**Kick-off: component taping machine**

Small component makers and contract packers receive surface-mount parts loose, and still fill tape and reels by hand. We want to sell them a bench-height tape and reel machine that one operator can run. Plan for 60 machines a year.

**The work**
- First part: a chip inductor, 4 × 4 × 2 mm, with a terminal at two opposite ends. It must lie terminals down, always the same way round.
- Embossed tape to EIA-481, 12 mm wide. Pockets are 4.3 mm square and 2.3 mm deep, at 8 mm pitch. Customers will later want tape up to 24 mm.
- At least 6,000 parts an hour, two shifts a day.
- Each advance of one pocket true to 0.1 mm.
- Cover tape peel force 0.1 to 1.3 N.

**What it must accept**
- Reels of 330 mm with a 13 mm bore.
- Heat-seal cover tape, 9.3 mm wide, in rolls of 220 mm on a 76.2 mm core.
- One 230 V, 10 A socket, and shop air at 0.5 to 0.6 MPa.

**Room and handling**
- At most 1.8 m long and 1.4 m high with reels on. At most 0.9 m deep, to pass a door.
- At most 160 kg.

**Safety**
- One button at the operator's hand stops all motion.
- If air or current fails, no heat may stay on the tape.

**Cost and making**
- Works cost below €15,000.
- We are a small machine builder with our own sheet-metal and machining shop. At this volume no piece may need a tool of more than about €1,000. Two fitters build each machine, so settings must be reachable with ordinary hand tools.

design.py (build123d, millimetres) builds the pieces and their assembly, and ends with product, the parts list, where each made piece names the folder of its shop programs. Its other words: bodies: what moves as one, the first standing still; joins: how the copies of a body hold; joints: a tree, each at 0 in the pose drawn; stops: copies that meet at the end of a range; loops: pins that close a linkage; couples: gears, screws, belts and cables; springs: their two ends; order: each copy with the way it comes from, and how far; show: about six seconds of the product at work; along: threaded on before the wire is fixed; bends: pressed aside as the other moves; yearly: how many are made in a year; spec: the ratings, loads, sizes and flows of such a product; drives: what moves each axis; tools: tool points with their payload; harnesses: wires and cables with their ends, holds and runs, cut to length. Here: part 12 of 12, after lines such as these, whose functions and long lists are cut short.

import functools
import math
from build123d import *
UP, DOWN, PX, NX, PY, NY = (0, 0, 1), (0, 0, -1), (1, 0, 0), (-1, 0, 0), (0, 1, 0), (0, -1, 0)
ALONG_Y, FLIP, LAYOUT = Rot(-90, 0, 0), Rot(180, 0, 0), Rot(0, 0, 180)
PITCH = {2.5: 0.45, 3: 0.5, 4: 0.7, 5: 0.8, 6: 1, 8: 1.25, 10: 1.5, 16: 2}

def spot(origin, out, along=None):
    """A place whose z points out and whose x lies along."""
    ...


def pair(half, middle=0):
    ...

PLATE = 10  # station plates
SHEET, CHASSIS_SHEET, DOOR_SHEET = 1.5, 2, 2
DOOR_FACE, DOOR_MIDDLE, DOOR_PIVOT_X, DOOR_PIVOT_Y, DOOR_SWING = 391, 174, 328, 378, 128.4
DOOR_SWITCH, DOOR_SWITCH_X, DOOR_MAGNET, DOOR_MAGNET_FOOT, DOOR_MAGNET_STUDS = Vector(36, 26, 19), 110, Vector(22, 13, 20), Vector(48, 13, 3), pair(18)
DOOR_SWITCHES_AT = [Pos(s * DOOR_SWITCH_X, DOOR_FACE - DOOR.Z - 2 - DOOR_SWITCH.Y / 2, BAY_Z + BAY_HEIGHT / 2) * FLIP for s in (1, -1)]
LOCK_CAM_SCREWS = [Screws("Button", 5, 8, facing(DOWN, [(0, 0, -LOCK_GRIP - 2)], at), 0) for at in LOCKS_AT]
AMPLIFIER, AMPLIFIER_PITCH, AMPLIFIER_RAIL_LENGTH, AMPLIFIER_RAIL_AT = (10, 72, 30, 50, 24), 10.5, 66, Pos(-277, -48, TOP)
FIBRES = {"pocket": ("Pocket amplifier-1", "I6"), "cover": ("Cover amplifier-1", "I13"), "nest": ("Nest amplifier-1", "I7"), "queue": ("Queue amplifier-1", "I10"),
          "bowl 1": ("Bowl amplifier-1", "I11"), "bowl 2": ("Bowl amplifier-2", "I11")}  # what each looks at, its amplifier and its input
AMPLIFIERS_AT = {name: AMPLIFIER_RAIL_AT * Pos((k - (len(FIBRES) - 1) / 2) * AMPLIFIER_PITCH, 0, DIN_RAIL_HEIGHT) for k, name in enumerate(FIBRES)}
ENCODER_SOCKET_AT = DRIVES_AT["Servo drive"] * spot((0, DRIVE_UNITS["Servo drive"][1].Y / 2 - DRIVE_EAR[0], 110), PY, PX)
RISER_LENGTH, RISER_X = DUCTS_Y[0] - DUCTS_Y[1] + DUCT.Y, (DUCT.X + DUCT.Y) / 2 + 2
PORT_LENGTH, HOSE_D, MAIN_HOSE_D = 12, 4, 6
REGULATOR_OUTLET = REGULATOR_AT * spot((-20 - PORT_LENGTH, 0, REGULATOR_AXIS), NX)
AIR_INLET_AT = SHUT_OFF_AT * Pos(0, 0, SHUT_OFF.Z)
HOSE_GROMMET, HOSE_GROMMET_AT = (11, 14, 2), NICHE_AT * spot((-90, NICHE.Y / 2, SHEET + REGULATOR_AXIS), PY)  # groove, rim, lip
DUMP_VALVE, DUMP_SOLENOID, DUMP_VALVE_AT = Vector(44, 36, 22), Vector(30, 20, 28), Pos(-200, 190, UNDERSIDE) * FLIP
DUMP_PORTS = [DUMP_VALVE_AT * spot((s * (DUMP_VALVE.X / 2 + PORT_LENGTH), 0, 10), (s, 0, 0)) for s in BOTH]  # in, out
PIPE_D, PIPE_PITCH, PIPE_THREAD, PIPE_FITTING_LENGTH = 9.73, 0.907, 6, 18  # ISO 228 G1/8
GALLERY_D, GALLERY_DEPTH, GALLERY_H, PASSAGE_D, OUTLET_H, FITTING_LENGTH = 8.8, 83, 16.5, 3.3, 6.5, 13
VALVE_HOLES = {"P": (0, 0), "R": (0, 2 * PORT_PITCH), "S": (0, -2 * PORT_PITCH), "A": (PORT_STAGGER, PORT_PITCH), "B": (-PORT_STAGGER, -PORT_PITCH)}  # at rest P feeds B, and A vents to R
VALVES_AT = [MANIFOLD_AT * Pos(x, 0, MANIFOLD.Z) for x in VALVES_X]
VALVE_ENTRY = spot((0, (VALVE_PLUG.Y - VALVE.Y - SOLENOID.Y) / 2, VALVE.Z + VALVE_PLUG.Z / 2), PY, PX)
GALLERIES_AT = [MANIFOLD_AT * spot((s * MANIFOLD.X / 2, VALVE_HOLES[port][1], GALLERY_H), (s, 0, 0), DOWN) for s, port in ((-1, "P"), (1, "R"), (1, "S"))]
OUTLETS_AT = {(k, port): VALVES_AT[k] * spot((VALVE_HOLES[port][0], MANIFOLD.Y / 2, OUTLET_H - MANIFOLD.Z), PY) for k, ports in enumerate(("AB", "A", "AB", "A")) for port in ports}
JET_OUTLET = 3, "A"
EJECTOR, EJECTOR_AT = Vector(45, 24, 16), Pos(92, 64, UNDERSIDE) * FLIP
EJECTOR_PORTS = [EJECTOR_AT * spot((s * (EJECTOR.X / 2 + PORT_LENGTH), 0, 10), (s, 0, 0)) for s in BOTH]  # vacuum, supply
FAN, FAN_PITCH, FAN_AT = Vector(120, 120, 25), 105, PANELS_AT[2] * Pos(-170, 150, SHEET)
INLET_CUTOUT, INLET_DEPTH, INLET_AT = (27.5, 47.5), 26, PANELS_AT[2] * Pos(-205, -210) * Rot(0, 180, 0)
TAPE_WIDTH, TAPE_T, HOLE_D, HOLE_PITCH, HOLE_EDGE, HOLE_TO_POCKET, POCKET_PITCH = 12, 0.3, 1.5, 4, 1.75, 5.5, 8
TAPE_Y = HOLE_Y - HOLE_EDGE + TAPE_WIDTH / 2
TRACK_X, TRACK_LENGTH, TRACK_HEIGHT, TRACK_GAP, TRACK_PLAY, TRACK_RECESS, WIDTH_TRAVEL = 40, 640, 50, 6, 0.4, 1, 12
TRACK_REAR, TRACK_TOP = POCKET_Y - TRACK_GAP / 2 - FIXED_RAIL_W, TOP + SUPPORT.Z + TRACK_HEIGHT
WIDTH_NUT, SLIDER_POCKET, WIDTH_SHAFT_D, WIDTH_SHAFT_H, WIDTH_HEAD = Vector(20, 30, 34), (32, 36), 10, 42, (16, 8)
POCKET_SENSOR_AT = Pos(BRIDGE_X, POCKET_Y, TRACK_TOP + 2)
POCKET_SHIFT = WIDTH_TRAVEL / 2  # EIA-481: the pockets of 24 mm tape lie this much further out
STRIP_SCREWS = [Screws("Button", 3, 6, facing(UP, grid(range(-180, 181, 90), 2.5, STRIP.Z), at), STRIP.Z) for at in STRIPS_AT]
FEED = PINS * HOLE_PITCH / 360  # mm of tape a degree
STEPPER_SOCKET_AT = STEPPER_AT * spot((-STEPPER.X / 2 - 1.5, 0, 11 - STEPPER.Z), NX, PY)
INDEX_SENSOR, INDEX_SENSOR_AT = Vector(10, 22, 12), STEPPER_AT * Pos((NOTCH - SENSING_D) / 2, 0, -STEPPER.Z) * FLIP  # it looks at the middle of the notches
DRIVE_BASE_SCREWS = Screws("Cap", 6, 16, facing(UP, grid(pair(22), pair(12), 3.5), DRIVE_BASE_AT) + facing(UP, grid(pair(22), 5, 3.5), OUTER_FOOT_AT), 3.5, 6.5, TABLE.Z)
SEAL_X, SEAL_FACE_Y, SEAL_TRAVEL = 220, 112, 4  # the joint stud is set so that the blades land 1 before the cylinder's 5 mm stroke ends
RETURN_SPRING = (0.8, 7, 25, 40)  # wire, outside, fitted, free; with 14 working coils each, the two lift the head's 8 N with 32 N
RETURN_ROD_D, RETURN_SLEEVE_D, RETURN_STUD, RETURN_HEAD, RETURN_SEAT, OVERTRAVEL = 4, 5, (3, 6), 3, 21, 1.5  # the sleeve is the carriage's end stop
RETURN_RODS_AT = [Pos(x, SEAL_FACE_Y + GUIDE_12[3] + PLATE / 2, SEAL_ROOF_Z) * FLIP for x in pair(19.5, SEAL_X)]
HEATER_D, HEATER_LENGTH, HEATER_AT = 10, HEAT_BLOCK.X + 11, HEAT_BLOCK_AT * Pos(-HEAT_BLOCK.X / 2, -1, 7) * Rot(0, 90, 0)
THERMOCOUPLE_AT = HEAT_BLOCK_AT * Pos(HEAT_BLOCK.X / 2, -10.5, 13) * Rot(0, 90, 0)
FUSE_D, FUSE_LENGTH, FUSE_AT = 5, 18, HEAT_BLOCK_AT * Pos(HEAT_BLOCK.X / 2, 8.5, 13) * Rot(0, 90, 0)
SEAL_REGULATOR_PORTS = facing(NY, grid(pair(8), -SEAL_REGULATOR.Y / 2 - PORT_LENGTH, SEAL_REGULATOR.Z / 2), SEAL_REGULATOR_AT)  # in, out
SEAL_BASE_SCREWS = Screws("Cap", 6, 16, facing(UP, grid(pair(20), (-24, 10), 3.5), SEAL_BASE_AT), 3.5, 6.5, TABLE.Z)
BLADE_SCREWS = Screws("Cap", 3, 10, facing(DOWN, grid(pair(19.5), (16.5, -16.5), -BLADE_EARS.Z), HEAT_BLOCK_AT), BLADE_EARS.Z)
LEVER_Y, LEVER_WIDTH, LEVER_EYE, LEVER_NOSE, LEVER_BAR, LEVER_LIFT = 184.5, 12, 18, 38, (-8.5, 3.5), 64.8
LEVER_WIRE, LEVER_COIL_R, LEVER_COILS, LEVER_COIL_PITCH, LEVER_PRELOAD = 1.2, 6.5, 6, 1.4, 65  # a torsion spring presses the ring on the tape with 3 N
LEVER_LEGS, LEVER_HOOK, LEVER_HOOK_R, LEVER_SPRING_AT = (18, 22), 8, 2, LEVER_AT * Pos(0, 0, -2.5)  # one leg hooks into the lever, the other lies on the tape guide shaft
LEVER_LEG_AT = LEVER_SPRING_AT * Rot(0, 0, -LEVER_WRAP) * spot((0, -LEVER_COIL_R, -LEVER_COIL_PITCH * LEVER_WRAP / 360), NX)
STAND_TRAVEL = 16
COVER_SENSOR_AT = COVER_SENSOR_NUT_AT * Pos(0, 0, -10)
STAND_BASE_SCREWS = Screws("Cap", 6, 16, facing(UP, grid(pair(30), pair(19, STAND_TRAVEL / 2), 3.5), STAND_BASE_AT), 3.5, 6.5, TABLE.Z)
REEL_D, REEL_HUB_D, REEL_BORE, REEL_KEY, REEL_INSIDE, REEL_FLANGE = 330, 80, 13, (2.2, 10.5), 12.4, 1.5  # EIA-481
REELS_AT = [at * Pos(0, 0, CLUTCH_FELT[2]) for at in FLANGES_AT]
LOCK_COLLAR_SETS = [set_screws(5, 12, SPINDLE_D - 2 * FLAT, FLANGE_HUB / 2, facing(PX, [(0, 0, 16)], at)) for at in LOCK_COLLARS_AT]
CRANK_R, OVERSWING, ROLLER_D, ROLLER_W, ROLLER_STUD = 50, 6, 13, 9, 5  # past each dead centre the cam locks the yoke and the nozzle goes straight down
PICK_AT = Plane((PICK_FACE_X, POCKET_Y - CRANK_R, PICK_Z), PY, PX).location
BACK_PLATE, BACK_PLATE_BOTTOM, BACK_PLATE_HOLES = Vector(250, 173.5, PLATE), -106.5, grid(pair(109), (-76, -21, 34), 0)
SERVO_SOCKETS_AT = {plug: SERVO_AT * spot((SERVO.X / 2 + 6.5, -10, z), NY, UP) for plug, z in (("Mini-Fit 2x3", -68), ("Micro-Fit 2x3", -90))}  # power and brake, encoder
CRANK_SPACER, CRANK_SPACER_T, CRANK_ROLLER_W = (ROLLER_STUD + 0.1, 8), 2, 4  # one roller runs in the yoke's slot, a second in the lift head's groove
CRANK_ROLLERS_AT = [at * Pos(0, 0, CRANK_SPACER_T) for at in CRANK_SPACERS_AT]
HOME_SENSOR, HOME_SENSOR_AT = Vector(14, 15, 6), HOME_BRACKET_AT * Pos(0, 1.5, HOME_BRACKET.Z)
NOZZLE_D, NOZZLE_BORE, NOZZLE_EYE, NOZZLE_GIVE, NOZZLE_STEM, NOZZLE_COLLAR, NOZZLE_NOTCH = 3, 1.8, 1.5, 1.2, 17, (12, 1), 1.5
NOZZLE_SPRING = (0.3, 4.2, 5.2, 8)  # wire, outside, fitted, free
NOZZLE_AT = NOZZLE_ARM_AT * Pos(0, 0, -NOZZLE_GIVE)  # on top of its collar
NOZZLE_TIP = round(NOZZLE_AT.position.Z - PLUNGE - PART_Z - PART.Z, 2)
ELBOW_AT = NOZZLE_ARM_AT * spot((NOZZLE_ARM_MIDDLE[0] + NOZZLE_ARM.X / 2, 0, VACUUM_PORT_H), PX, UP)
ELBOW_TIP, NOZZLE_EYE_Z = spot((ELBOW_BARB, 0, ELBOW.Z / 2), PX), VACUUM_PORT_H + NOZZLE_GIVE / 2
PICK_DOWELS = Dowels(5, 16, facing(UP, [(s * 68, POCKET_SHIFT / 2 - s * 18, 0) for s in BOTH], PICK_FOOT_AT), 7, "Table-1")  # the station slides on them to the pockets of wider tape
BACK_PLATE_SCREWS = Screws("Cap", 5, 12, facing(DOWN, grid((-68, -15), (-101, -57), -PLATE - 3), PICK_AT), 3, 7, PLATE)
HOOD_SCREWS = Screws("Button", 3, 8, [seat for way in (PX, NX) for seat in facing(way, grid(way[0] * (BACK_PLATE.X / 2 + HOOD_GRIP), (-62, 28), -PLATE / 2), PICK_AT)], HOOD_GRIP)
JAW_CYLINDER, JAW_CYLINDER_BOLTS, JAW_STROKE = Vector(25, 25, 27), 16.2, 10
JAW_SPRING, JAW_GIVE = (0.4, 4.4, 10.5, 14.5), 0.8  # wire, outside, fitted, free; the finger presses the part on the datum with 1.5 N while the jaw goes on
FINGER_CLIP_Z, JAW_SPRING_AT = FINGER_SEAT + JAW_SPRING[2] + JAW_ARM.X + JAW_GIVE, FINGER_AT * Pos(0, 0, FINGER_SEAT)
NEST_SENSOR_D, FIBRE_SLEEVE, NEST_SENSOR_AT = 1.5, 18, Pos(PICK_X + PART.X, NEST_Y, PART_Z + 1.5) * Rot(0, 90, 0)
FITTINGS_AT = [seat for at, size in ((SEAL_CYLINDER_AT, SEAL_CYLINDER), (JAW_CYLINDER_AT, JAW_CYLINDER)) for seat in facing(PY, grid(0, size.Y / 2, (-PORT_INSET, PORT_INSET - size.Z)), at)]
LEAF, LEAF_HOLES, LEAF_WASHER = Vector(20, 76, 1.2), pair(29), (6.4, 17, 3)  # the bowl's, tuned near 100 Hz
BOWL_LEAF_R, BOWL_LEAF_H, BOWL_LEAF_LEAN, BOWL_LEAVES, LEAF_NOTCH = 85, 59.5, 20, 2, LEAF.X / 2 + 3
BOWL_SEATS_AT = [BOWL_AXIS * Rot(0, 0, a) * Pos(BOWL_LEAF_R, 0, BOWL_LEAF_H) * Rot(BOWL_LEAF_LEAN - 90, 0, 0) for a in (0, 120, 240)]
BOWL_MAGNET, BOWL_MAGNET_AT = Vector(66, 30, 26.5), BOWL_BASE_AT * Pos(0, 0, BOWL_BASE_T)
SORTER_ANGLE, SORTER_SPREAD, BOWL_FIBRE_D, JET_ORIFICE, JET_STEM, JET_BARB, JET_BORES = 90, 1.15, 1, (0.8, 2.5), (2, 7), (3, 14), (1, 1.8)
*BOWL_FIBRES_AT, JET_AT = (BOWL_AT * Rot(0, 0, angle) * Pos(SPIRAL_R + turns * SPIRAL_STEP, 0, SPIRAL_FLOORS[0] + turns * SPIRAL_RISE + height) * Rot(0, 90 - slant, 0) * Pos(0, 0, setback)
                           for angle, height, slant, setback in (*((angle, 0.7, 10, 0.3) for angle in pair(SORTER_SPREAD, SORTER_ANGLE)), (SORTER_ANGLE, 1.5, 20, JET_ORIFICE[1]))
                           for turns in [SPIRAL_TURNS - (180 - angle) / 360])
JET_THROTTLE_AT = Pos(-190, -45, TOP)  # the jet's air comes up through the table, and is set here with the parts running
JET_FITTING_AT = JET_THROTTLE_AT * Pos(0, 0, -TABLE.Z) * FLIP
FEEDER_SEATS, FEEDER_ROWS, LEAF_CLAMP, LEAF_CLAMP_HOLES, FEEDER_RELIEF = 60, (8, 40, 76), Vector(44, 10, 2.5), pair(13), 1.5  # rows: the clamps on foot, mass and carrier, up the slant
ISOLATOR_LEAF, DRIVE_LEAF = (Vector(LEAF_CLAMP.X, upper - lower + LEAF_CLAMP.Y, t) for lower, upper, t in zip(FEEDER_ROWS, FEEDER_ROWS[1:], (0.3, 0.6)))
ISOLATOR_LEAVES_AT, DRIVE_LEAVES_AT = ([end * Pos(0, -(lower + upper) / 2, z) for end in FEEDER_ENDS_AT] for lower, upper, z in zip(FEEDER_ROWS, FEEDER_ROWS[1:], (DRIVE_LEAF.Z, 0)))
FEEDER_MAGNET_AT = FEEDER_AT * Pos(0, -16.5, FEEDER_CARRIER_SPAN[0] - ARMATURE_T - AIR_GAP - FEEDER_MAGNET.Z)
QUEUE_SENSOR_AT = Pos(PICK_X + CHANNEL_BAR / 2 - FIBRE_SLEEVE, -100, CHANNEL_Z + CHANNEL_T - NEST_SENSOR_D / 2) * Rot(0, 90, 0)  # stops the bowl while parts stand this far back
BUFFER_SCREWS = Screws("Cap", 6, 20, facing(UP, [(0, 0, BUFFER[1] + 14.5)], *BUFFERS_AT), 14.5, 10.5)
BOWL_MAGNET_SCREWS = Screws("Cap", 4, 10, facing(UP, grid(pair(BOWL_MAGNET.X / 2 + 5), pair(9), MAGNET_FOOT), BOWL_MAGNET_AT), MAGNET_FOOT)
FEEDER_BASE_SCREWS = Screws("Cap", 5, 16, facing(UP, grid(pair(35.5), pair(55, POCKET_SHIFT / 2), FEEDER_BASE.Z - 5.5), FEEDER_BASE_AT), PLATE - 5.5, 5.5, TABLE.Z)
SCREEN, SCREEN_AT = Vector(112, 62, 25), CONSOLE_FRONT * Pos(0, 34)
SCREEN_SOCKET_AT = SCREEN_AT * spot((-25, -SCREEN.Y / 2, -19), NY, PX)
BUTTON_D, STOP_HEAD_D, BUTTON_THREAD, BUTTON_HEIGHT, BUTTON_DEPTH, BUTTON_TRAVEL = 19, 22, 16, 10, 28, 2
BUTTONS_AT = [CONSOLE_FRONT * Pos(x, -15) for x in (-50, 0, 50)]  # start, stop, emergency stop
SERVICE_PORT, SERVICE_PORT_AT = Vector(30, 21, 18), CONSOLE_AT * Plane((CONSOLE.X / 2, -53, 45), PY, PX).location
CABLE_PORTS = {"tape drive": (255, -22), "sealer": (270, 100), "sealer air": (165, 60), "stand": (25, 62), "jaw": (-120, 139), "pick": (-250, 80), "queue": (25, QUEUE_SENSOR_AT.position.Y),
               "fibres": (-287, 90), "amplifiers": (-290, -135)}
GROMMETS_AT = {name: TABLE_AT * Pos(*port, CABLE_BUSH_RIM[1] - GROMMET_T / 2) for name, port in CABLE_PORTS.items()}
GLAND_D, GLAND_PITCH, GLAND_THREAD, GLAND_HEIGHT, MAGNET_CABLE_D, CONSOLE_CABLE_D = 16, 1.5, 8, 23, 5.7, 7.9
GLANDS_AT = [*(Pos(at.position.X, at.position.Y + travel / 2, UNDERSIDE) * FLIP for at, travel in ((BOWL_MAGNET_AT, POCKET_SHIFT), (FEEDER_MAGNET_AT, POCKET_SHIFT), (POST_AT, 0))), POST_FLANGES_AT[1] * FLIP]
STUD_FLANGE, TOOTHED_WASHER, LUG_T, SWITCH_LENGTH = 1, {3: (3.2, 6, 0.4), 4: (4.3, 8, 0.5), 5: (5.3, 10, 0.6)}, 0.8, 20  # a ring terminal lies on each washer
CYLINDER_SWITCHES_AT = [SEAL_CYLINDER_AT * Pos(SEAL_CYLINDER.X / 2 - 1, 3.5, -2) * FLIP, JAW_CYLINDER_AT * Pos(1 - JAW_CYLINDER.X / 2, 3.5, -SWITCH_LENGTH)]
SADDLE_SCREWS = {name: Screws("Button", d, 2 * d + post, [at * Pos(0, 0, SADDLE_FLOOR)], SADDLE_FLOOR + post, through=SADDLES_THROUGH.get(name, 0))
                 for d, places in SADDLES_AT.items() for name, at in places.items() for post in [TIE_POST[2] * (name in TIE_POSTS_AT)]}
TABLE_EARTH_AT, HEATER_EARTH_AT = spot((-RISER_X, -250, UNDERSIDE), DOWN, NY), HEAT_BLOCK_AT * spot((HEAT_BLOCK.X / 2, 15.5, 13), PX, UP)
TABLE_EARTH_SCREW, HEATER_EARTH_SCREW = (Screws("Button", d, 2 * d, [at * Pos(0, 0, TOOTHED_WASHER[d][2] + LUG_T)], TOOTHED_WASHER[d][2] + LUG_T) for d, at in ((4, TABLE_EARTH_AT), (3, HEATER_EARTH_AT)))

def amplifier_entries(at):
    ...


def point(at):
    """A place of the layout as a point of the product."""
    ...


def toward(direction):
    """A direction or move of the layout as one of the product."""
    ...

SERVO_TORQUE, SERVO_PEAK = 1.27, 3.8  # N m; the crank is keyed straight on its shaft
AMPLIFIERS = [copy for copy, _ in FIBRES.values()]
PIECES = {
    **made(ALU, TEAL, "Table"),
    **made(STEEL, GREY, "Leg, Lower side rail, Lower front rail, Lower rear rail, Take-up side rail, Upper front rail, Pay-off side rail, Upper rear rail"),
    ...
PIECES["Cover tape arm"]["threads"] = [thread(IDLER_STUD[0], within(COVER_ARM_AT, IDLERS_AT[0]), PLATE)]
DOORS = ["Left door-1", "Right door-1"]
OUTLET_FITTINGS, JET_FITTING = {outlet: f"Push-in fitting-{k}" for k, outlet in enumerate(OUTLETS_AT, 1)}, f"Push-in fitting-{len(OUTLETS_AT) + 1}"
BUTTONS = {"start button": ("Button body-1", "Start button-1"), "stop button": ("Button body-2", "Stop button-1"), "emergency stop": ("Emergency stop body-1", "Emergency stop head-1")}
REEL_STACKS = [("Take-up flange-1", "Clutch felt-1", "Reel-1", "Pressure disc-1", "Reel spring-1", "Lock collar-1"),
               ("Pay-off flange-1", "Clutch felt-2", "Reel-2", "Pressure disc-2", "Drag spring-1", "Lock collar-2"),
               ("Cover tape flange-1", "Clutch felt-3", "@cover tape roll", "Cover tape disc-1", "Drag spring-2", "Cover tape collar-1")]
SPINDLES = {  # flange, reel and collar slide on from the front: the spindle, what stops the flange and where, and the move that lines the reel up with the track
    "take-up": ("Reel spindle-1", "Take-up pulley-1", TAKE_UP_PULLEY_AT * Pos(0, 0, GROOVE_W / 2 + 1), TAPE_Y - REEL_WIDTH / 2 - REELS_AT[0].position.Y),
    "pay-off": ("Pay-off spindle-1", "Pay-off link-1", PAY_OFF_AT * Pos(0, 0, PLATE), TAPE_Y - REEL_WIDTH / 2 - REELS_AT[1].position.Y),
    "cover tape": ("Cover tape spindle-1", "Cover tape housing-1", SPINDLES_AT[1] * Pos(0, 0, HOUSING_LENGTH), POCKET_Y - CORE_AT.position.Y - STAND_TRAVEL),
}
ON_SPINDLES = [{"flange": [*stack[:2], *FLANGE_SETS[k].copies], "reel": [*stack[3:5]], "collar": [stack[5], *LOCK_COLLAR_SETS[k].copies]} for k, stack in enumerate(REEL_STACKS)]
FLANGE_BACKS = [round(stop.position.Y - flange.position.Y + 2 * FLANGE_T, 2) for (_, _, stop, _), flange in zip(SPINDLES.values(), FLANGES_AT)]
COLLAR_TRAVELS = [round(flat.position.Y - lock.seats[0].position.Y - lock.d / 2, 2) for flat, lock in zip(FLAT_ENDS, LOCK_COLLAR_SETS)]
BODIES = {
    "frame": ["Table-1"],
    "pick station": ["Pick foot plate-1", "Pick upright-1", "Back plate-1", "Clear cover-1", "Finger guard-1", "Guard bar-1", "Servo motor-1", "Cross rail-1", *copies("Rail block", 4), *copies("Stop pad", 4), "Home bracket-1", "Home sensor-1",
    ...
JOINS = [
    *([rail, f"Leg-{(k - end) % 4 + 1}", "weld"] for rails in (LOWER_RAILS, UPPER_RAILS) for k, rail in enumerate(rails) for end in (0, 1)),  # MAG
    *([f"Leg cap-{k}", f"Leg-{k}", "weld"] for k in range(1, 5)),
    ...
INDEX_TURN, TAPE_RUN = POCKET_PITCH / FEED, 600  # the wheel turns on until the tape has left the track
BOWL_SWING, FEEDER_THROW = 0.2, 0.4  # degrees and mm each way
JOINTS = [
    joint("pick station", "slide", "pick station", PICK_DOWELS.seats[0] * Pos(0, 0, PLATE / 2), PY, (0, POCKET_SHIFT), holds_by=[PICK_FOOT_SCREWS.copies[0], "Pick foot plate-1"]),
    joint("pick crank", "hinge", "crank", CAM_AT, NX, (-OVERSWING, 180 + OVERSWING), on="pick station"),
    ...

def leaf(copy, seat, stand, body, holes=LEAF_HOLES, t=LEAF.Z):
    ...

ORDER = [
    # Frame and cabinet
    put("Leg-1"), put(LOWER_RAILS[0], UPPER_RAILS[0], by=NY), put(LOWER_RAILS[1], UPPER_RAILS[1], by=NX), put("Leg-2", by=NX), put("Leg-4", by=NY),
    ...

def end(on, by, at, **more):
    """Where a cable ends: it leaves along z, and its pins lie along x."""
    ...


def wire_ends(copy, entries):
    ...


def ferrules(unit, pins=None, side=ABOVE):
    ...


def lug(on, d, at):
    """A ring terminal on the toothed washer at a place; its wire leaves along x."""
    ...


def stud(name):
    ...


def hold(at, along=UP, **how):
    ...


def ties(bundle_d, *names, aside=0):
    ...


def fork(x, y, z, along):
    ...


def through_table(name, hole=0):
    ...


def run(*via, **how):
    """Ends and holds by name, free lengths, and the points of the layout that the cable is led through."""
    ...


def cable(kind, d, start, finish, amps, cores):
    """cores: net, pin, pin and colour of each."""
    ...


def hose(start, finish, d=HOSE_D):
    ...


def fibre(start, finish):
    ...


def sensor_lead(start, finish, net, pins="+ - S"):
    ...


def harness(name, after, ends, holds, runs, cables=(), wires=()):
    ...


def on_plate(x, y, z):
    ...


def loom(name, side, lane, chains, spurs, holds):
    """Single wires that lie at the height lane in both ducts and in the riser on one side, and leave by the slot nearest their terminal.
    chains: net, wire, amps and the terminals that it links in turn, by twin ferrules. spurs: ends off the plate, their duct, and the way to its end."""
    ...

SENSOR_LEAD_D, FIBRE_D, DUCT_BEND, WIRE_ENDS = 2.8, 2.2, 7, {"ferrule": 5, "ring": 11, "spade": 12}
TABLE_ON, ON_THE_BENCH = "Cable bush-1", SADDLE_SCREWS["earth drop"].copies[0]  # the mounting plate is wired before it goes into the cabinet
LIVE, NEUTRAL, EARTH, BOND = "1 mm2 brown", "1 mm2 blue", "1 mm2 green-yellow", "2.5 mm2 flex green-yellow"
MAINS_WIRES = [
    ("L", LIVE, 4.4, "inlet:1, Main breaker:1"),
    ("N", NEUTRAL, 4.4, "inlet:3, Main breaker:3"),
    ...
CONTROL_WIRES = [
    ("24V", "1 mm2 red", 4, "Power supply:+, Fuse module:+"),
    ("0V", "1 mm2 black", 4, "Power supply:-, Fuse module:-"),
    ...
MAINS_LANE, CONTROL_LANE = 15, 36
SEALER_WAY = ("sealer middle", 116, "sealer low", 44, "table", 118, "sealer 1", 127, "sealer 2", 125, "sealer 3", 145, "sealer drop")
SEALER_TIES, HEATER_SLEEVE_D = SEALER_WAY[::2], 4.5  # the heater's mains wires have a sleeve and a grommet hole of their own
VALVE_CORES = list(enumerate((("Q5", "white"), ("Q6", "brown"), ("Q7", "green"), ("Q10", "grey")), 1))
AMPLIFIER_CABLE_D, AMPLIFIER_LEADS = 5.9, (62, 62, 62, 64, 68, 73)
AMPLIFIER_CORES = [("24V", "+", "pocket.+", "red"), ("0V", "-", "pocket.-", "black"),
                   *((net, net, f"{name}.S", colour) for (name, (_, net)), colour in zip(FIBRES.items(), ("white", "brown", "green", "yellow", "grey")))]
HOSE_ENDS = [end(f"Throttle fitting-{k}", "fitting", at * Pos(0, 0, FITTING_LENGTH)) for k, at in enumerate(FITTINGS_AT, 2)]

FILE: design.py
VALVE_ENDS = {outlet: end(OUTLET_FITTINGS[outlet], "fitting", at * Pos(0, 0, FITTING_LENGTH)) for outlet, at in OUTLETS_AT.items()}
FIBRE_ENDS = {name: end(copy, "fitting", AMPLIFIERS_AT[name] * spot((0, AMPLIFIER[1] / 2, 14), PY, UP)) for name, (copy, _) in FIBRES.items()}
TRACK_FIBRES = [name for name in FIBRES if not name.startswith("bowl")]  # they pass under the table
CONSOLE_CORES = [("24V", "+", "screen.1", "red"), ("0V", "-", "screen.2", "black"), ("RS485A", "A", "screen.3", "violet"), ("RS485B", "B", "screen.4", "grey"),
                 ("C", "C", "start.1", "brown"), ("I0", "I0", "start.2", "green"), ("I1", "I1", "stop.2", "white"), ("S11", "11", "emergency.1", "yellow"), ("STOP1", "12", "emergency.2", "orange"),
                 ("S21", "21", "emergency.3", "pink"), ("STOP2", "22", "emergency.4", "blue"), ("PE", "PE", "box.1", "green-yellow")]

HARNESSES = [
    loom("Mains loom", 1, MAINS_LANE, MAINS_WIRES, {
        "inlet": (end("Mains inlet-1", "spade 4.8", INLET_AT * spot((0, 0, -INLET_DEPTH), DOWN, PY), pitch=9), 1, (-330, -235, 168), (-328, -285, 168), (-305, -300, 164)),
        "panel": (stud("panel"), 1, (-360, -255, 205), (-325, -285, 178), (-305, -296, 170)),
        "frame": (stud("frame"), 1, (-340, -275, 140), (-305, -300, 160)),
        "table": (lug(TABLE_EARTH_SCREW.copies[0], 4, TABLE_EARTH_AT), 0, (-RISER_X, -298, 650), "earth drop", on_plate(RISER_X, 40, MAINS_LANE)),
    }, ties(3.7, "earth drop")),
    loom("Control loom", -1, CONTROL_LANE, CONTROL_WIRES, {
        "fan": (end("Cabinet fan-1", "lead", FAN_AT * spot((-45, -FAN.Y / 2, 20), NY, PX)), 0, (-355, -240, 420), (-315, -279, 390)),
    }, {}),

    *(harness(f"{side.title()} door strap", LOCK_CAM_SCREWS[k].copies[0], {"door": stud(f"{side} door"), "sill": stud(f"{side} sill")}, {},
              [run("door", 185, (s * 275, 330, 170), "sill")], wires=[["PE", "door.1", "sill.1", BOND]]) for k, (side, s) in enumerate((("left", 1), ("right", -1)))),
    harness("Tape drive cables", DRIVE_BASE_SCREWS.copies[0],
            {"motor": end("Stepper motor-1", "JST XH 4", STEPPER_SOCKET_AT), "sensor": end("Index sensor-1", "lead", INDEX_SENSOR_AT * spot((-INDEX_SENSOR.X / 2, 0, 5), NX, PY)),
             "driver": ferrules("Stepper driver"), "input": ferrules("Index terminals")},
            {"above": fork(*CABLE_PORTS["tape drive"], 775, DOWN), **through_table("tape drive"), **ties(8.5, "tape drive 1", "tape drive 2"), "below": fork(255, -265, 590, DOWN)},
            [run("motor", 77, "above"), run("sensor", 80, "above"), run("above", 87, "table", 95, "tape drive 1", 105, "tape drive 2", 130, "below", cover="ties"), run("below", 55, "driver"), run("below", 100, "input")],
            [cable("4x0.34 screened cable", 5.7, "motor", "driver", 2.8, "A+ 1 A+ black, A- 2 A- green, B+ 3 B+ red, B- 4 B- blue"), sensor_lead("sensor", "input", "I3")]),
    harness("Heater wires", SEAL_BASE_SCREWS.copies[0],
            {"heater": end("Cartridge heater-1", "lead", HEATER_AT * Pos(0, 0, HEATER_LENGTH)), "fuse": end("Thermal fuse-1", "lead", FUSE_AT * Pos(0, 0, 2)),
             "earth": lug(HEATER_EARTH_SCREW.copies[0], 3, HEATER_EARTH_AT), "mains": ferrules("Heater terminals")},
            {"fork": fork(266, 170, 892, (-0.5, -1, 0.2)), **ties(HEATER_SLEEVE_D, "head", aside=-2.5), **through_table("sealer"), **ties(HEATER_SLEEVE_D, *SEALER_TIES, aside=3)},
            [run("heater", 58, (278, 176, 874), "fork", cover="sleeve"), run("fuse", 50, (268, 182, 878), "fork", cover="sleeve"), run("earth", 36, (254, 186, 894), "fork"),
             run("fork", 30, "head", 82, *SEALER_WAY, 80, "mains", cover="sleeve")],
            wires=[["L4", "mains.L", "fuse.1", "0.75 mm2 PTFE flex brown", 0.65], ["L5", "fuse.2", "heater.1", "0.75 mm2 PTFE flex brown", 0.65],
                   ["N2", "heater.2", "mains.N", "0.75 mm2 PTFE flex blue", 0.65], ["PE", "mains.PE", "earth.1", "0.75 mm2 PTFE flex green-yellow"]]),
    harness("Sealer cables", SEAL_BASE_SCREWS.copies[0],
            {"probe": end("Thermocouple-1", "lead", THERMOCOUPLE_AT * Pos(0, 0, 9)), "switch": end("Cylinder switch-1", "lead", CYLINDER_SWITCHES_AT[0] * Pos(0, 0, SWITCH_LENGTH)),
             "controller": ferrules("Temperature controller"), "input": ferrules("Sealer terminals")},
            {**ties(2.2, "head", aside=2.5), **ties(SENSOR_LEAD_D, "sealer top", aside=-3), **through_table("sealer", 1), **ties(5, *SEALER_TIES, aside=-3)},
            [run("probe", 62, (270, 162, 876), "head", 82, "sealer middle"), run("switch", 110, (245, 135, 965), "sealer top", 67, "sealer middle"), run(*SEALER_WAY, cover="ties"),
             run("sealer drop", 70, "controller"), run("sealer drop", 85, "input")],
            [cable("2x0.22 thermocouple flex cable K, PTFE", 2.2, "probe", "controller", 0, "TC+ 1 T+ green, TC- 2 T- white"),
             cable("2x0.14 cable", SENSOR_LEAD_D, "switch", "input", 0.01, "24V 1 + brown, I4 2 S blue")]),
    harness("Servo cables", BACK_PLATE_SCREWS.copies[0],
            {**{name: end("Servo motor-1", plug, at) for name, (plug, at) in zip(("motor", "encoder"), SERVO_SOCKETS_AT.items())},
             "power": ferrules("Servo drive", "U V W PE B+ B-"), "feedback": end("Servo drive-1", "D-sub 9", ENCODER_SOCKET_AT)},
            {**ties(13.3, "pick top", "pick low", "pick 1", "pick 2"), **through_table("pick")},
            [run("motor", 150, "pick top"), run("encoder", 160, "pick top"), run("pick top", 76, "pick low", 150, "table", 121, "pick 1", 143, "pick 2", cover="ties"), run("pick 2", 150, "power"), run("pick 2", 96, "feedback")],
            [cable("6x0.75 screened cable", 8.1, "motor", "power", 2.8, "U 1 U red, V 2 V white, W 4 W black, PE 5 PE green-yellow, BRAKE+ 3 B+ brown, BRAKE- 6 B- blue"),
             cable("4x0.25 screened twisted-pair cable", 5.2, "encoder", "feedback", 0.15, "5V 1 7 red, ENC0V 2 6 black, DATA+ 4 4 blue, DATA- 5 5 white")]),
    harness("Home sensor lead", BACK_PLATE_SCREWS.copies[0],
            {"sensor": end("Home sensor-1", "lead", HOME_SENSOR_AT * spot((-4.5, -HOME_SENSOR.Y / 2, 3), NY, PX)), "input": {**ferrules("Servo drive", "H+ H- H"), "fitted_in_place": True}},
            {**ties(SENSOR_LEAD_D, "home", "pick 3"), **ties(SENSOR_LEAD_D, "pick low", "pick 1", "pick 2", aside=6.4), **through_table("pick", 1)},
            [run("sensor", 142, *((PICK_AT * Pos(BACK_PLATE_HOLES[0]) * Pos(0, 0, z)).position for z in (2, -PLATE - 2)), (-184, 10, 945), "home", 110, "pick low", 150, "table", 121, "pick 1", 143, "pick 2", 81, "pick 3", 120, "input")],
            [sensor_lead("sensor", "input", "HOME", "H+ H- H")]),
    *(harness(f"{name} cable", after, {"magnet": end(f"{name} magnet-1", "lead", at * FLIP), "controller": ferrules(f"{name} controller")},
              {"gland": hold(GLANDS_AT[k] * Pos(0, 0, 15), by=f"Feeder gland-{k + 1}"), **ties(MAGNET_CABLE_D, *below[1::2])}, [run("magnet", inside, "gland", *below, "controller")],
              [cable("3x0.75 cable", MAGNET_CABLE_D, "magnet", "controller", amps, f"{name}1 1 1 brown, {name}2 2 2 blue, PE 3 PE green-yellow")])
      for k, (name, at, amps, inside, below, after) in enumerate((("Bowl", BOWL_MAGNET_AT, 0.3, 72, [113], BOWL_MAGNET_SCREWS.copies[0]), ("Feeder", FEEDER_MAGNET_AT, 0.06, 70, [130, "feeder", 150], FEEDER_BASE_SCREWS.copies[0])))),
    harness("Console cable", "Button nut-1",
            {"terminals": ferrules("Console terminals"), "jacket": {**hold(GLANDS_AT[3] * Pos(0, 0, GLAND_HEIGHT + 3)), "by": "strip"}, "box": stud("box"),
             "screen": end("Touch screen-1", "ferrule", SCREEN_AT * spot((20, -20, -SCREEN.Z), DOWN, PX), pitch=3.8),
             **{name.split()[0]: end(body, "solder", at * spot((0, 0, -BUTTON_DEPTH), DOWN, PX), pitch=3) for (name, (body, _)), at in zip(BUTTONS.items(), BUTTONS_AT)}},
            {name: hold(GLANDS_AT[k + 1] * Pos(0, 0, 15), by=f"Post gland-{k}") for k, name in ((1, "table"), (2, "head"))} | ties(CONSOLE_CABLE_D, "console drop"),
            [run("terminals", 74, "console drop", 91, "table", 453, "head", 11, "jacket"), run("jacket", 90, (35, -268, 1170), "screen"), run("jacket", 85, (80, -266, 1152), "start"), run("jacket", 55, (50, -264, 1150), "stop"),
             run("jacket", 85, (20, -266, 1152), "emergency"), run("jacket", 70, (36, -236, 1140), "box")],
            [{"kind": "12x0.25 screened twisted-pair cable", "d": CONSOLE_CABLE_D, "from": "terminals", "to": "jacket",
              "cores": [[net, pin, str(k), colour, 0.2] for k, (net, pin, _, colour) in enumerate(CONSOLE_CORES, 1)]}],
            [*([net, f"jacket.{k}", to, f"0.25 mm2 {colour}", 0.2] for k, (net, _, to, colour) in enumerate(CONSOLE_CORES, 1)), ["C", "start.1", "stop.1", "0.25 mm2 brown", 0.01]]),
    harness("Service lead", "Button nut-1", {"socket": end("Service socket-1", "lead", SERVICE_PORT_AT * Pos(0, 0, -SERVICE_PORT.Z) * FLIP), "screen": end("Touch screen-1", "USB-C", SCREEN_SOCKET_AT)}, {},
            [run("socket", 75, "screen")], [{"kind": "USB cable", "d": 3.5, "from": "socket", "to": "screen", "amps": 0.5}]),
    harness("Valve cables", TABLE_ON,
            {**{f"coil {k}": end(f"Solenoid valve-{k}", "ferrule", at * VALVE_ENTRY, pitch=5) for k, at in enumerate(VALVES_AT, 1)},
             "jacket": {**hold(VALVES_AT[1] * VALVE_ENTRY * Pos(0, 0, 65)), "by": "strip"}, "switch": end("Vacuum ejector-1", "lead", EJECTOR_AT * spot((-7, EJECTOR.Y / 2, 9), PY, PX)),
             "outputs": ferrules("Valve terminals"), "input": ferrules("Vacuum terminals")},
            {**ties(5.2, "valves", "valves 1", "valves 2"), **ties(SENSOR_LEAD_D, "vacuum"), **ties(8, "valves 3", "valves drop")},
            [*(run(f"coil {k}", 70, "jacket") for k in (1, 2, 3)), run("coil 4", 80, "jacket"),
             run("jacket", 130, "valves", 68, "valves 1", 131, "valves 2", 127, "valves 3", 145, "valves drop", 78, "outputs"), run("switch", 131, "vacuum", 141, "valves 3"), run("valves drop", 80, "input")],
            [cable("5x0.25 cable", 5.2, "jacket", "outputs", 0.4, "".join(f"{net} {k} {k} {colour}, " for k, (net, colour) in VALVE_CORES) + "0V 5 - black"), sensor_lead("switch", "input", "I5")],
            [*([net, f"jacket.{k}", f"coil {k}.1", f"0.25 mm2 {colour}", 0.1] for k, (net, colour) in VALVE_CORES),
             *(["0V", start, f"coil {k}.2", "0.25 mm2 black", 0.4] for k, start in enumerate(("jacket.5", "coil 1.2", "coil 2.2", "coil 3.2"), 1))]),  # twin ferrules loop the return
    harness("Door switch link", SADDLE_SCREWS["door link"].copies[0],
            {name: end(f"Door switch-{k + 1}", by, DOOR_SWITCHES_AT[k] * spot((s * DOOR_SWITCH.X / 2, 7, DOOR_SWITCH.Z / 2), (s, 0, 0), PY)) for k, (name, by, s) in enumerate((("left", "lead", -1), ("right", "M8 4", 1)))},
            ties(4.8, "door link"), [run("left", 85, "door link", 95, "right")], [cable("4x0.25 cable", 4.8, "left", "right", 0.05, "LINK1 1 1 brown, S12 2 2 white, LINK2 3 3 blue, S22 4 4 black")]),
    harness("Door switch cable", TABLE_ON,
            {"switch": end("Door switch-2", "lead", DOOR_SWITCHES_AT[1] * spot((-DOOR_SWITCH.X / 2, 7, DOOR_SWITCH.Z / 2), NX, PY)), "input": ferrules("Door terminals")},
            {**ties(4.8, "doors 1", "doors 2", "doors 3"), **ties(4.8, "jaw 2", "jaw 3", "jaw drop", aside=4)},
            [run("switch", 115, "doors 1", 150, (-70, 190, 655), "doors 2", 130, (-45, 115, 655), "doors 3", 120, "jaw 2", 141, "jaw 3", 145, "jaw drop", 79, "input")],
            [cable("4x0.25 cable", 4.8, "switch", "input", 0.05, "STOP1 1 11 brown, S12 2 12 white, STOP2 3 21 blue, S22 4 22 black")]),
    harness("Jaw switch lead", "Component-9", {"switch": end("Cylinder switch-2", "lead", CYLINDER_SWITCHES_AT[1] * Pos(0, 0, SWITCH_LENGTH)), "input": ferrules("Jaw terminals")},
            {**ties(SENSOR_LEAD_D, "jaw foot", "jaw 1", "jaw 2", "jaw 3", "jaw drop"), **through_table("jaw", 1)},
            [run("switch", 95, (-150, 65, 745), "jaw foot", 51, "table", 118, "jaw 1", 147, "jaw 2", 141, "jaw 3", 145, "jaw drop", 78, "input")],
            [cable("2x0.14 cable", SENSOR_LEAD_D, "switch", "input", 0.01, "24V 1 + brown, I8 2 S blue")]),
    harness("Fibres", "Reject jet-1",
            {"pocket": end("Fibre head-1", "lead", POCKET_SENSOR_AT * Pos(0, 0, 22)), "cover": end("Fibre head-2", "lead", COVER_SENSOR_AT * Pos(0, 0, 22)),
             **{name.lower(): end(f"{name} fibre-1", "lead", at * Pos(0, 0, FIBRE_SLEEVE + 4)) for name, at in (("Nest", NEST_SENSOR_AT), ("Queue", QUEUE_SENSOR_AT))},
             **{f"{name} amplifier": FIBRE_ENDS[name] for name in TRACK_FIBRES}},
            {**ties(2 * FIBRE_D, "stand top", aside=-4.3), "above": fork(20, 62, 735, DOWN), **through_table("stand", 1), **ties(5.5, "fibres 1", "fibres 2"),
             **{f"{name} port": through_table(name)["table"] for name in ("queue", "fibres")}},
            [run("pocket", 180, (66, 110, 888), "stand top"), run("cover", 190, (122, 128, 888), (66, 102, 886), "stand top"), run("stand top", 125, "above", cover="ties"), run("nest", 120, "above"),
             run("above", 47, "table", 145, "fibres 1", 145, "fibres 2", 145, "fibres port", cover="ties"), run("queue", 165, "queue port", 150, "fibres 1"),
             *(run("fibres port", length, f"{name} amplifier") for name, length in zip(TRACK_FIBRES, (125, 130, 130, 125)))],
            [fibre(name, f"{name} amplifier") for name in TRACK_FIBRES]),
    *(harness(f"Sorter fibre {k}", "Reject jet-1", {"head": end(f"Bowl fibre-{k}", "lead", at * Pos(0, 0, FIBRE_SLEEVE + 4)), "amplifier": FIBRE_ENDS[f"bowl {k}"]}, {},
              [run("head", length, (x, -80, 826), (x - 30, 25, 765), "amplifier")], [fibre("head", "amplifier")]) for k, (at, x, length) in enumerate(zip(BOWL_FIBRES_AT, (-204, -210), (280, 275)), 1)),
    harness("Amplifier cable", AMPLIFIERS[0],
            {**{name: wire_ends(copy, amplifier_entries(AMPLIFIERS_AT[name])) for name, (copy, _) in FIBRES.items()},
             "jacket": {**hold(GROMMETS_AT["amplifiers"] * Pos(0, 0, 12), DOWN), "by": "strip"}, "inputs": ferrules("Fibre terminals")},
            {**through_table("amplifiers"), **ties(AMPLIFIER_CABLE_D, "amplifiers 1", "amplifiers 2", "amplifiers 3", "amplifiers drop")},
            [*(run(name, length, "jacket", cover="sleeve") for name, length in zip(FIBRES, AMPLIFIER_LEADS)),
             run("jacket", 12, "table", 115, "amplifiers 1", 135, "amplifiers 2", 120, "amplifiers 3", 145, "amplifiers drop", 78, "inputs")],
            [cable("7x0.25 cable", AMPLIFIER_CABLE_D, "jacket", "inputs", 0.25, ", ".join(f"{net} {k} {pin} {colour}" for k, (net, pin, _, colour) in enumerate(AMPLIFIER_CORES, 1)))],
            [*([net, f"jacket.{k}", to, f"0.25 mm2 {colour}", 0.25] for k, (net, _, to, colour) in enumerate(AMPLIFIER_CORES, 1)), ["I11", "bowl 1.S", "bowl 2.S", "0.25 mm2 grey", 0.01],
             *([net, f"{start}.{pin}", f"{finish}.{pin}", f"0.25 mm2 {colour}", 0.25] for net, pin, _, colour in AMPLIFIER_CORES[:2] for start, finish in zip(FIBRES, list(FIBRES)[1:]))]),  # twin ferrules loop the supply
    harness("Inlet hose", TABLE_ON, {"regulator": end("Filter regulator-1", "fitting", REGULATOR_OUTLET), "valve": end("Dump valve-1", "fitting", DUMP_PORTS[0])},
            {"niche": hold(HOSE_GROMMET_AT * Pos(0, 0, -SHEET / 2), by="Hose grommet-1"), **ties(MAIN_HOSE_D, "air 1")},
            [run("regulator", 115, "niche", 125, "air 1", 52, "valve")], [hose("regulator", "valve", MAIN_HOSE_D)]),
    harness("Supply hose", TABLE_ON, {"valve": end("Dump valve-1", "fitting", DUMP_PORTS[1]), "manifold": end("Supply fitting-1", "fitting", GALLERIES_AT[0] * Pos(0, 0, PIPE_FITTING_LENGTH))},
            ties(MAIN_HOSE_D, "air 2"), [run("valve", 135, "air 2", 111, "manifold")], [hose("valve", "manifold", MAIN_HOSE_D)]),
    harness("Dump valve lead", TABLE_ON,
            {"valve": end("Dump valve-1", "lead", DUMP_VALVE_AT * spot((0, DUMP_SOLENOID.Y / 2, DUMP_VALVE.Z + 6), PY, PX)), "input": ferrules("Air terminals")},
            {**ties(SENSOR_LEAD_D, "dump valve"), **ties(SENSOR_LEAD_D, "jaw 1", "jaw 2", "jaw 3", "jaw drop", aside=-3.2)},
            [run("valve", 115, "dump valve", 105, "jaw 1", 147, "jaw 2", 141, "jaw 3", 145, "jaw drop", 79, "input")],
            [cable("3x0.14 cable", SENSOR_LEAD_D, "valve", "input", 0.1, "SAFE24V 1 + brown, 0V 2 - blue, I12 3 S black")]),
    harness("Sealer hoses", SEAL_BASE_SCREWS.copies[0], {"up": HOSE_ENDS[0], "down": HOSE_ENDS[1], "B": VALVE_ENDS[2, "B"], "regulator": end("Seal regulator-1", "fitting", SEAL_REGULATOR_PORTS[1])},
            {**ties(2 * HOSE_D, "sealer air", "sealer air low"), **ties(HOSE_D, "seal regulator", aside=-2.2), **through_table("sealer air")},
            [run("up", 68, (226, 99, 927), "sealer air"), run("down", 72, "sealer air"), run("sealer air", 150, "sealer air low", cover="ties"), run("sealer air low", 92, "table", 118, "B"),
             run("regulator", 66, "seal regulator", 125, (170, 92, 712), "sealer air low")], [hose("regulator", "down"), hose("B", "up")]),
    harness("Seal regulator hose", SEAL_BASE_SCREWS.copies[0], {"A": VALVE_ENDS[2, "A"], "regulator": end("Seal regulator-1", "fitting", SEAL_REGULATOR_PORTS[0])},
            {**ties(HOSE_D, "seal regulator", aside=2.2), **through_table("sealer air", 1)}, [run("A", 118, "table", 115, (158, 95, 718), "seal regulator", 74, "regulator")], [hose("A", "regulator")]),
    harness("Jet valve hose", TABLE_ON, {"valve": VALVE_ENDS[JET_OUTLET], "table": end(JET_FITTING, "fitting", JET_FITTING_AT * Pos(0, 0, FITTING_LENGTH))}, ties(HOSE_D, "jet 1", "jet 2"),
            [run("valve", 135, "jet 1", 146, "jet 2", 135, "table")], [hose("valve", "table")]),
    harness("Jet hose", "Reject jet-1", {"throttle": end("Throttle fitting-1", "fitting", JET_THROTTLE_AT * Pos(0, 0, FITTING_LENGTH)), "jet": end("Reject jet-1", "fitting", JET_AT * Pos(0, 0, JET_BARB[1]))}, {},
            [run("throttle", 205, (-192, -80, 830), "jet")], [hose("throttle", "jet")]),
    harness("Jaw hoses", "Component-9", {"shut": HOSE_ENDS[2], "open": HOSE_ENDS[3], "B": VALVE_ENDS[0, "B"], "A": VALVE_ENDS[0, "A"]},
            {"above": fork(-120, 116, 735, (0, 0.3, -1)), **through_table("jaw"), **ties(2 * HOSE_D, "jaw air 1", "jaw air 2")},
            [run("shut", 59, "above"), run("open", 59, "above"), run("above", 56, "table", 117, "jaw air 1", 101, "jaw air 2", cover="ties"), run("jaw air 2", 75, "A"), run("jaw air 2", 65, "B")], [hose("A", "open"), hose("B", "shut")]),
    harness("Ejector hose", TABLE_ON, {"valve": VALVE_ENDS[1, "A"], "ejector": end("Vacuum ejector-1", "fitting", EJECTOR_PORTS[1])}, {}, [run("valve", 110, "ejector")], [hose("valve", "ejector")]),
    harness("Nozzle hose", HOOD_SCREWS.copies[-1], {"nozzle": end("Barbed elbow-1", "fitting", ELBOW_AT * ELBOW_TIP), "ejector": end("Vacuum ejector-1", "fitting", EJECTOR_PORTS[0])},
            {**ties(HOSE_D, "stand top", "stand low"), **through_table("stand")}, [run("nozzle", 290, (-20, 62, 945), "stand top", 80, "stand low", 90, "table", 40, "ejector")], [hose("nozzle", "ejector")]),
]

SLOTTED = [("blade width", WIDTH_TRAVEL, BLADE_SCREWS, "Sealing blade-1"), ("cover stand", STAND_TRAVEL, STAND_BASE_SCREWS, "Stand base-1"), ("pick station", POCKET_SHIFT, PICK_DOWELS, "Pick foot plate-1"),
           ("pocket cover", POCKET_SHIFT, STRIP_SCREWS[0], "Pocket cover-1"), ("feeder stand", POCKET_SHIFT, FEEDER_BASE_SCREWS, "Feeder base-1"), ("bowl stand", POCKET_SHIFT, BUFFER_SCREWS, "Bowl base-1")]
CLUTCH_SLIP = INDEX_TURN - math.degrees(2 * POCKET_PITCH / REEL_HUB_D)  # at each index, with the reel empty
CYCLE = [
    {"move": {"pick crank": -OVERSWING, "bowl": BOWL_SWING, "linear feeder": FEEDER_THROW}, "seconds": 0.25},
    {"move": {"nest jaw": JAW_STROKE, "jaw give": JAW_GIVE, "bowl": -BOWL_SWING, "linear feeder": -FEEDER_THROW}, "seconds": 0.2},
    {"move": {"pick crank": 180 + OVERSWING, "seal": SEAL_TRAVEL, "bowl": 0, "linear feeder": 0}, "seconds": 1},
    {"move": {"pick crank": 150, "seal": 0}, "seconds": 0.4},
]

product = {
    "name": "Automatic component tape and reel machine",
    "yearly": 60,
    "pieces": PIECES,
    "bodies": BODIES,
    "joins": JOINS,
    "joints": JOINTS,
    "stops": [
        {"joint": "track width", "at": 0, "between": ["Width nut-1", "Screw support-1"]},
        {"joint": "track width", "at": WIDTH_TRAVEL, "between": ["Width nut-1", "Screw support-1"]},
        *({"joint": name, "at": at, "between": [pin.copies[0], piece]} for name, travel, pin, piece in SLOTTED for at in (0, travel)),
        {"joint": "jaw give", "at": JAW_GIVE, "between": ["E-clip 2.3-2", "Nest jaw-1"]},
        {"joint": "nozzle give", "at": 0, "between": ["E-clip 2.3-1", "Nozzle arm-1"]},
        {"joint": "nozzle give", "at": NOZZLE_GIVE, "between": ["Nozzle-1", "Nozzle arm-1"]},
        {"joint": "press lever", "at": LEVER_LIFT, "between": ["Press lever-1", "Tape guide shaft-1"]},
        *({"joint": f"{name} flange", "at": FLANGE_BACKS[k], "between": [REEL_STACKS[k][0], stop]} for k, (name, (_, stop, *_)) in enumerate(SPINDLES.items())),
        *({"joint": f"{name} collar", "at": COLLAR_TRAVELS[k], "between": [LOCK_COLLAR_SETS[k].copies[0], spindle]} for k, (name, (spindle, *_)) in enumerate(SPINDLES.items())),
        *({"joint": f"{side} door", "at": at, "between": [DOORS[k], stop]} for k, side in enumerate(("left", "right")) for at, stop in ((0, "Lock seat-1"), (DOOR_SWING, f"Leg-{k + 1}"))),
    ],
    "loops": [{"between": [body, "crank"], "at": point(at * Pos(0, 0, CRANK_ROLLER_W / 2)), "axis": toward(PX), "type": "slot", "along": toward(along)} for body, at, along in zip(("yoke", "lift slide"), CRANK_ROLLERS_AT, (UP, PY))],
    "couples": [
        {"follows": "tape feed", "drive": "index", "ratio": FEED, "between": ["Carrier tape-1", "Pin wheel-1"]},
        {"follows": "take-up", "drive": "index", "between": ["Take-up pulley-1", "Belt pulley-1"], "belt": "Round belt-1", "crossed": True},
        {"follows": "track width", "drive": "width screw", "ratio": PITCH[WIDTH_SHAFT_D] / 360, "between": ["Width nut-1", "Width screw-1"]},
    ],
    "bends": [["Edge spring-1", "Carrier tape-1"]],

    "springs": [
        {"copy": "Jaw spring-1", "from": ["jaw finger", point(JAW_SPRING_AT)], "to": ["nest jaw", point(JAW_SPRING_AT * Pos(0, 0, JAW_SPRING[2]))]},
        {"copy": "Nozzle spring-1", "from": ["nozzle", point(NOZZLE_AT)], "to": ["lift slide", point(NOZZLE_AT * Pos(0, 0, NOZZLE_SPRING[2]))]},
        {"copy": "Lever spring-1", "from": ["frame", point(LEVER_LEG_AT * Pos(0, 0, LEVER_LEGS[1]))], "to": ["press lever", point(LEVER_SPRING_AT * Pos(LEVER_LEGS[0], -LEVER_COIL_R, LEVER_HOOK))]},
        *({"copy": f"Return spring-{k}", "from": ["sealing head", point(at * Pos(0, 0, RETURN_SEAT))], "to": ["frame", point(at * Pos(0, 0, RETURN_SEAT + RETURN_SPRING[2]))]} for k, at in enumerate(RETURN_RODS_AT, 1)),
        *(leaf(f"Leaf spring-{3 * layer + k + 1}", seat * Pos(0, 0, layer * LEAF.Z), "bowl stand", "bowl") for layer in range(BOWL_LEAVES) for k, seat in enumerate(BOWL_SEATS_AT)),
        *(leaf(f"Drive leaf-{k}", seat, "feeder stand", "feed channel", pair((DRIVE_LEAF.Y - LEAF_CLAMP.Y) / 2), DRIVE_LEAF.Z) for k, seat in enumerate(DRIVE_LEAVES_AT, 1)),
    ],
    "drives": [  # the cylinders at 0.5 and 0.6 MPa
        {"joint": "pick crank", "by": ["Servo motor-1", "Servo shaft-1"], "rated": SERVO_TORQUE, "peak": SERVO_PEAK, "speed": 2200, "brake": True},  # two swings of 0.18 s in each 0.51 s take up to 1.2 N m rms, and 2.4 at most
        {"joint": "index", "by": ["Stepper motor-1", "Stepper shaft-1"], "rated": 0.9, "peak": 1.2, "speed": 600, "brake": False},
        {"joint": "seal", "by": ["Seal cylinder-1", "Seal cylinder rod-1"], "rated": 100, "peak": 120, "speed": 100, "brake": False},
        {"joint": "nest jaw", "by": ["Jaw cylinder-1", "Jaw cylinder rod-1"], "rated": 42, "peak": 51, "speed": 200, "brake": False},
        {"joint": "bowl", "by": ["Bowl magnet-1", "Bowl armature-1"], "rated": 2.5, "peak": 5, "speed": 125, "brake": False},
        {"joint": "linear feeder", "by": ["Feeder magnet-1", "Feeder armature-1"], "rated": 10, "peak": 20, "speed": 250, "brake": False},
    ],
    "tools": [{"on": "Nozzle-1", "at": point(NOZZLE_AT * Pos(0, 0, -NOZZLE_TIP)), "payload_kg": 0.001}],
    # Supplies: 230 V 50 Hz 4.4 A from the switched and fused inlet through the C6 30 mA breaker to the 24 V 5 A supply, whose 0 V is earthed, and the contactor.
    #   Contactor: servo drive 2.8 A, feeder controllers 0.3 and 0.06 A, and the heater 0.65 A by limit relay, solid state relay and thermal fuse.
    #   24 V, by the fuse module's outputs: 1 sensors and buttons, 2 fibre amplifiers, 3 screen, 4 fan, 5 safety relay and temperature controller, 6 PLC;
    #   behind the safety relay 7 contactor coil, PLC outputs, valves, dump valve and servo brake, 8 stepper driver.
    # The emergency stop and the two door switches lie in series in both channels of the safety relay. Only the start button resets it, through the contactor's contact 21-22.
    # PLC inputs: 0 start, 1 stop, 2 safety relay, 3 index wheel, 4 sealer up, 5 vacuum, 6 pocket filled, 7 part in nest, 8 jaw open, 9 servo ready, 10 channel full,
    #   11 terminal seen by either fibre in the bowl, 12 air pressure, 13 cover tape present. Without 12 or 13 the cycle stops.
    # PLC outputs: 0 and 1 stepper, 2 to 4 servo, 5 jaw, 6 vacuum, 7 sealer, 8 linear feeder (off while a part is in the nest), 9 bowl, 10 reject jet (on while the bowl runs and input 11 is off).
    # RS-485 links screen, PLC, temperature controller and both feeder controllers, which so are tuned with the doors shut.
    # Air: lockable shut-off valve, filter-regulator, 6 x 4 hose to the dump valve, which vents the machine when the safety relay drops, and on to the manifold;
    #   4 x 2.5 hose to the throttles on both cylinders, to the reject jet's throttle, and through the ejector to the nozzle.
    #   The sealer's down stroke has its own regulator: 0.25 to 0.6 MPa put 17 to 88 N on the tape, and 0.56 MPa 80 N.
    #   The nozzle's 1.8 bore holds with 0.2 N at -85 kPa; a component needs 0.012 N at the crank's top speed. The ejector empties the hose's 2.7 cm3 in about 25 ms.
    # Without current the valves raise the blades; without air two springs do.
    "harnesses": HARNESSES,
    "order": ORDER,
    "show": [{"move": {f"{name} {part}": round(in_line, 2) for name, (*_, in_line) in SPINDLES.items() for part in ON_SPINDLES[0]} | {"cover stand": STAND_TRAVEL}, "seconds": 0.5}]
    + [step for n in (1, 2) for step in (*CYCLE, {"move": {"pick crank": 0, "nest jaw": 0, "jaw give": 0, "index": n * INDEX_TURN, "take-up clutch": n * CLUTCH_SLIP, "pay-off": 5 * n, "cover tape": 4 * n}, "seconds": 0.8})]
    + [{"move": {"index": 9 * INDEX_TURN, "take-up clutch": 9 * CLUTCH_SLIP, "pay-off": 45, "cover tape": 36}, "seconds": 1.2}],
    "spec": {
        "size": [1617, 800, 1250],
        "grams": 140000,
        "volts": 230, "watts": 800, "bar": 6, "range_c": [120, 200], "hot": {"Cartridge heater-1": 200},
        "flows": [{"of": "air", "bar": 6, "in": point(GALLERIES_AT[0]), "out": point(VALVES_AT[2] * Pos(0, 0, -1)), "bore": 3},
                  {"of": "air", "bar": 6, "in": point(VALVES_AT[2] * Pos(*VALVE_HOLES["A"], -1)), "out": point(OUTLETS_AT[2, "A"] * Pos(0, 0, FITTING_LENGTH / 2)), "bore": 2},
                  {"of": "air", "bar": 6, "in": point(AIR_INLET_AT), "out": point(FITTINGS_AT[1]), "bore": 2},
                  {"of": "air", "bar": 6, "in": point(AIR_INLET_AT), "out": point(FITTINGS_AT[3]), "bore": 2},
                  {"of": "vacuum", "bar": 0.85, "in": point(NOZZLE_AT * Pos(0, 0, 1 - NOZZLE_TIP)), "out": point(EJECTOR_PORTS[0] * Pos(0, 0, -5)), "bore": NOZZLE_EYE}],
        "work": [{"drive": "pick crank", "by": "motor", "out": "traverse", "travel": 2 * CRANK_R, "newtons": 10, "rated": 1000 * SERVO_TORQUE}],
        "mates": [["Reel-1", "reel 330", point(REELS_AT[0]), toward(PY)], ["Reel spindle-1", "reel arbor"], ["Pay-off spindle-1", "reel arbor"], ["Carrier tape-1", "tape 12"],
                  ["Adjustable rail-1", "tape track 12", point(Pos(-20, TAPE_Y + TRACK_PLAY / 2, TRACK_TOP)), toward(PX)], ["Shut-off valve-1", "G1/4"]],
    },
}
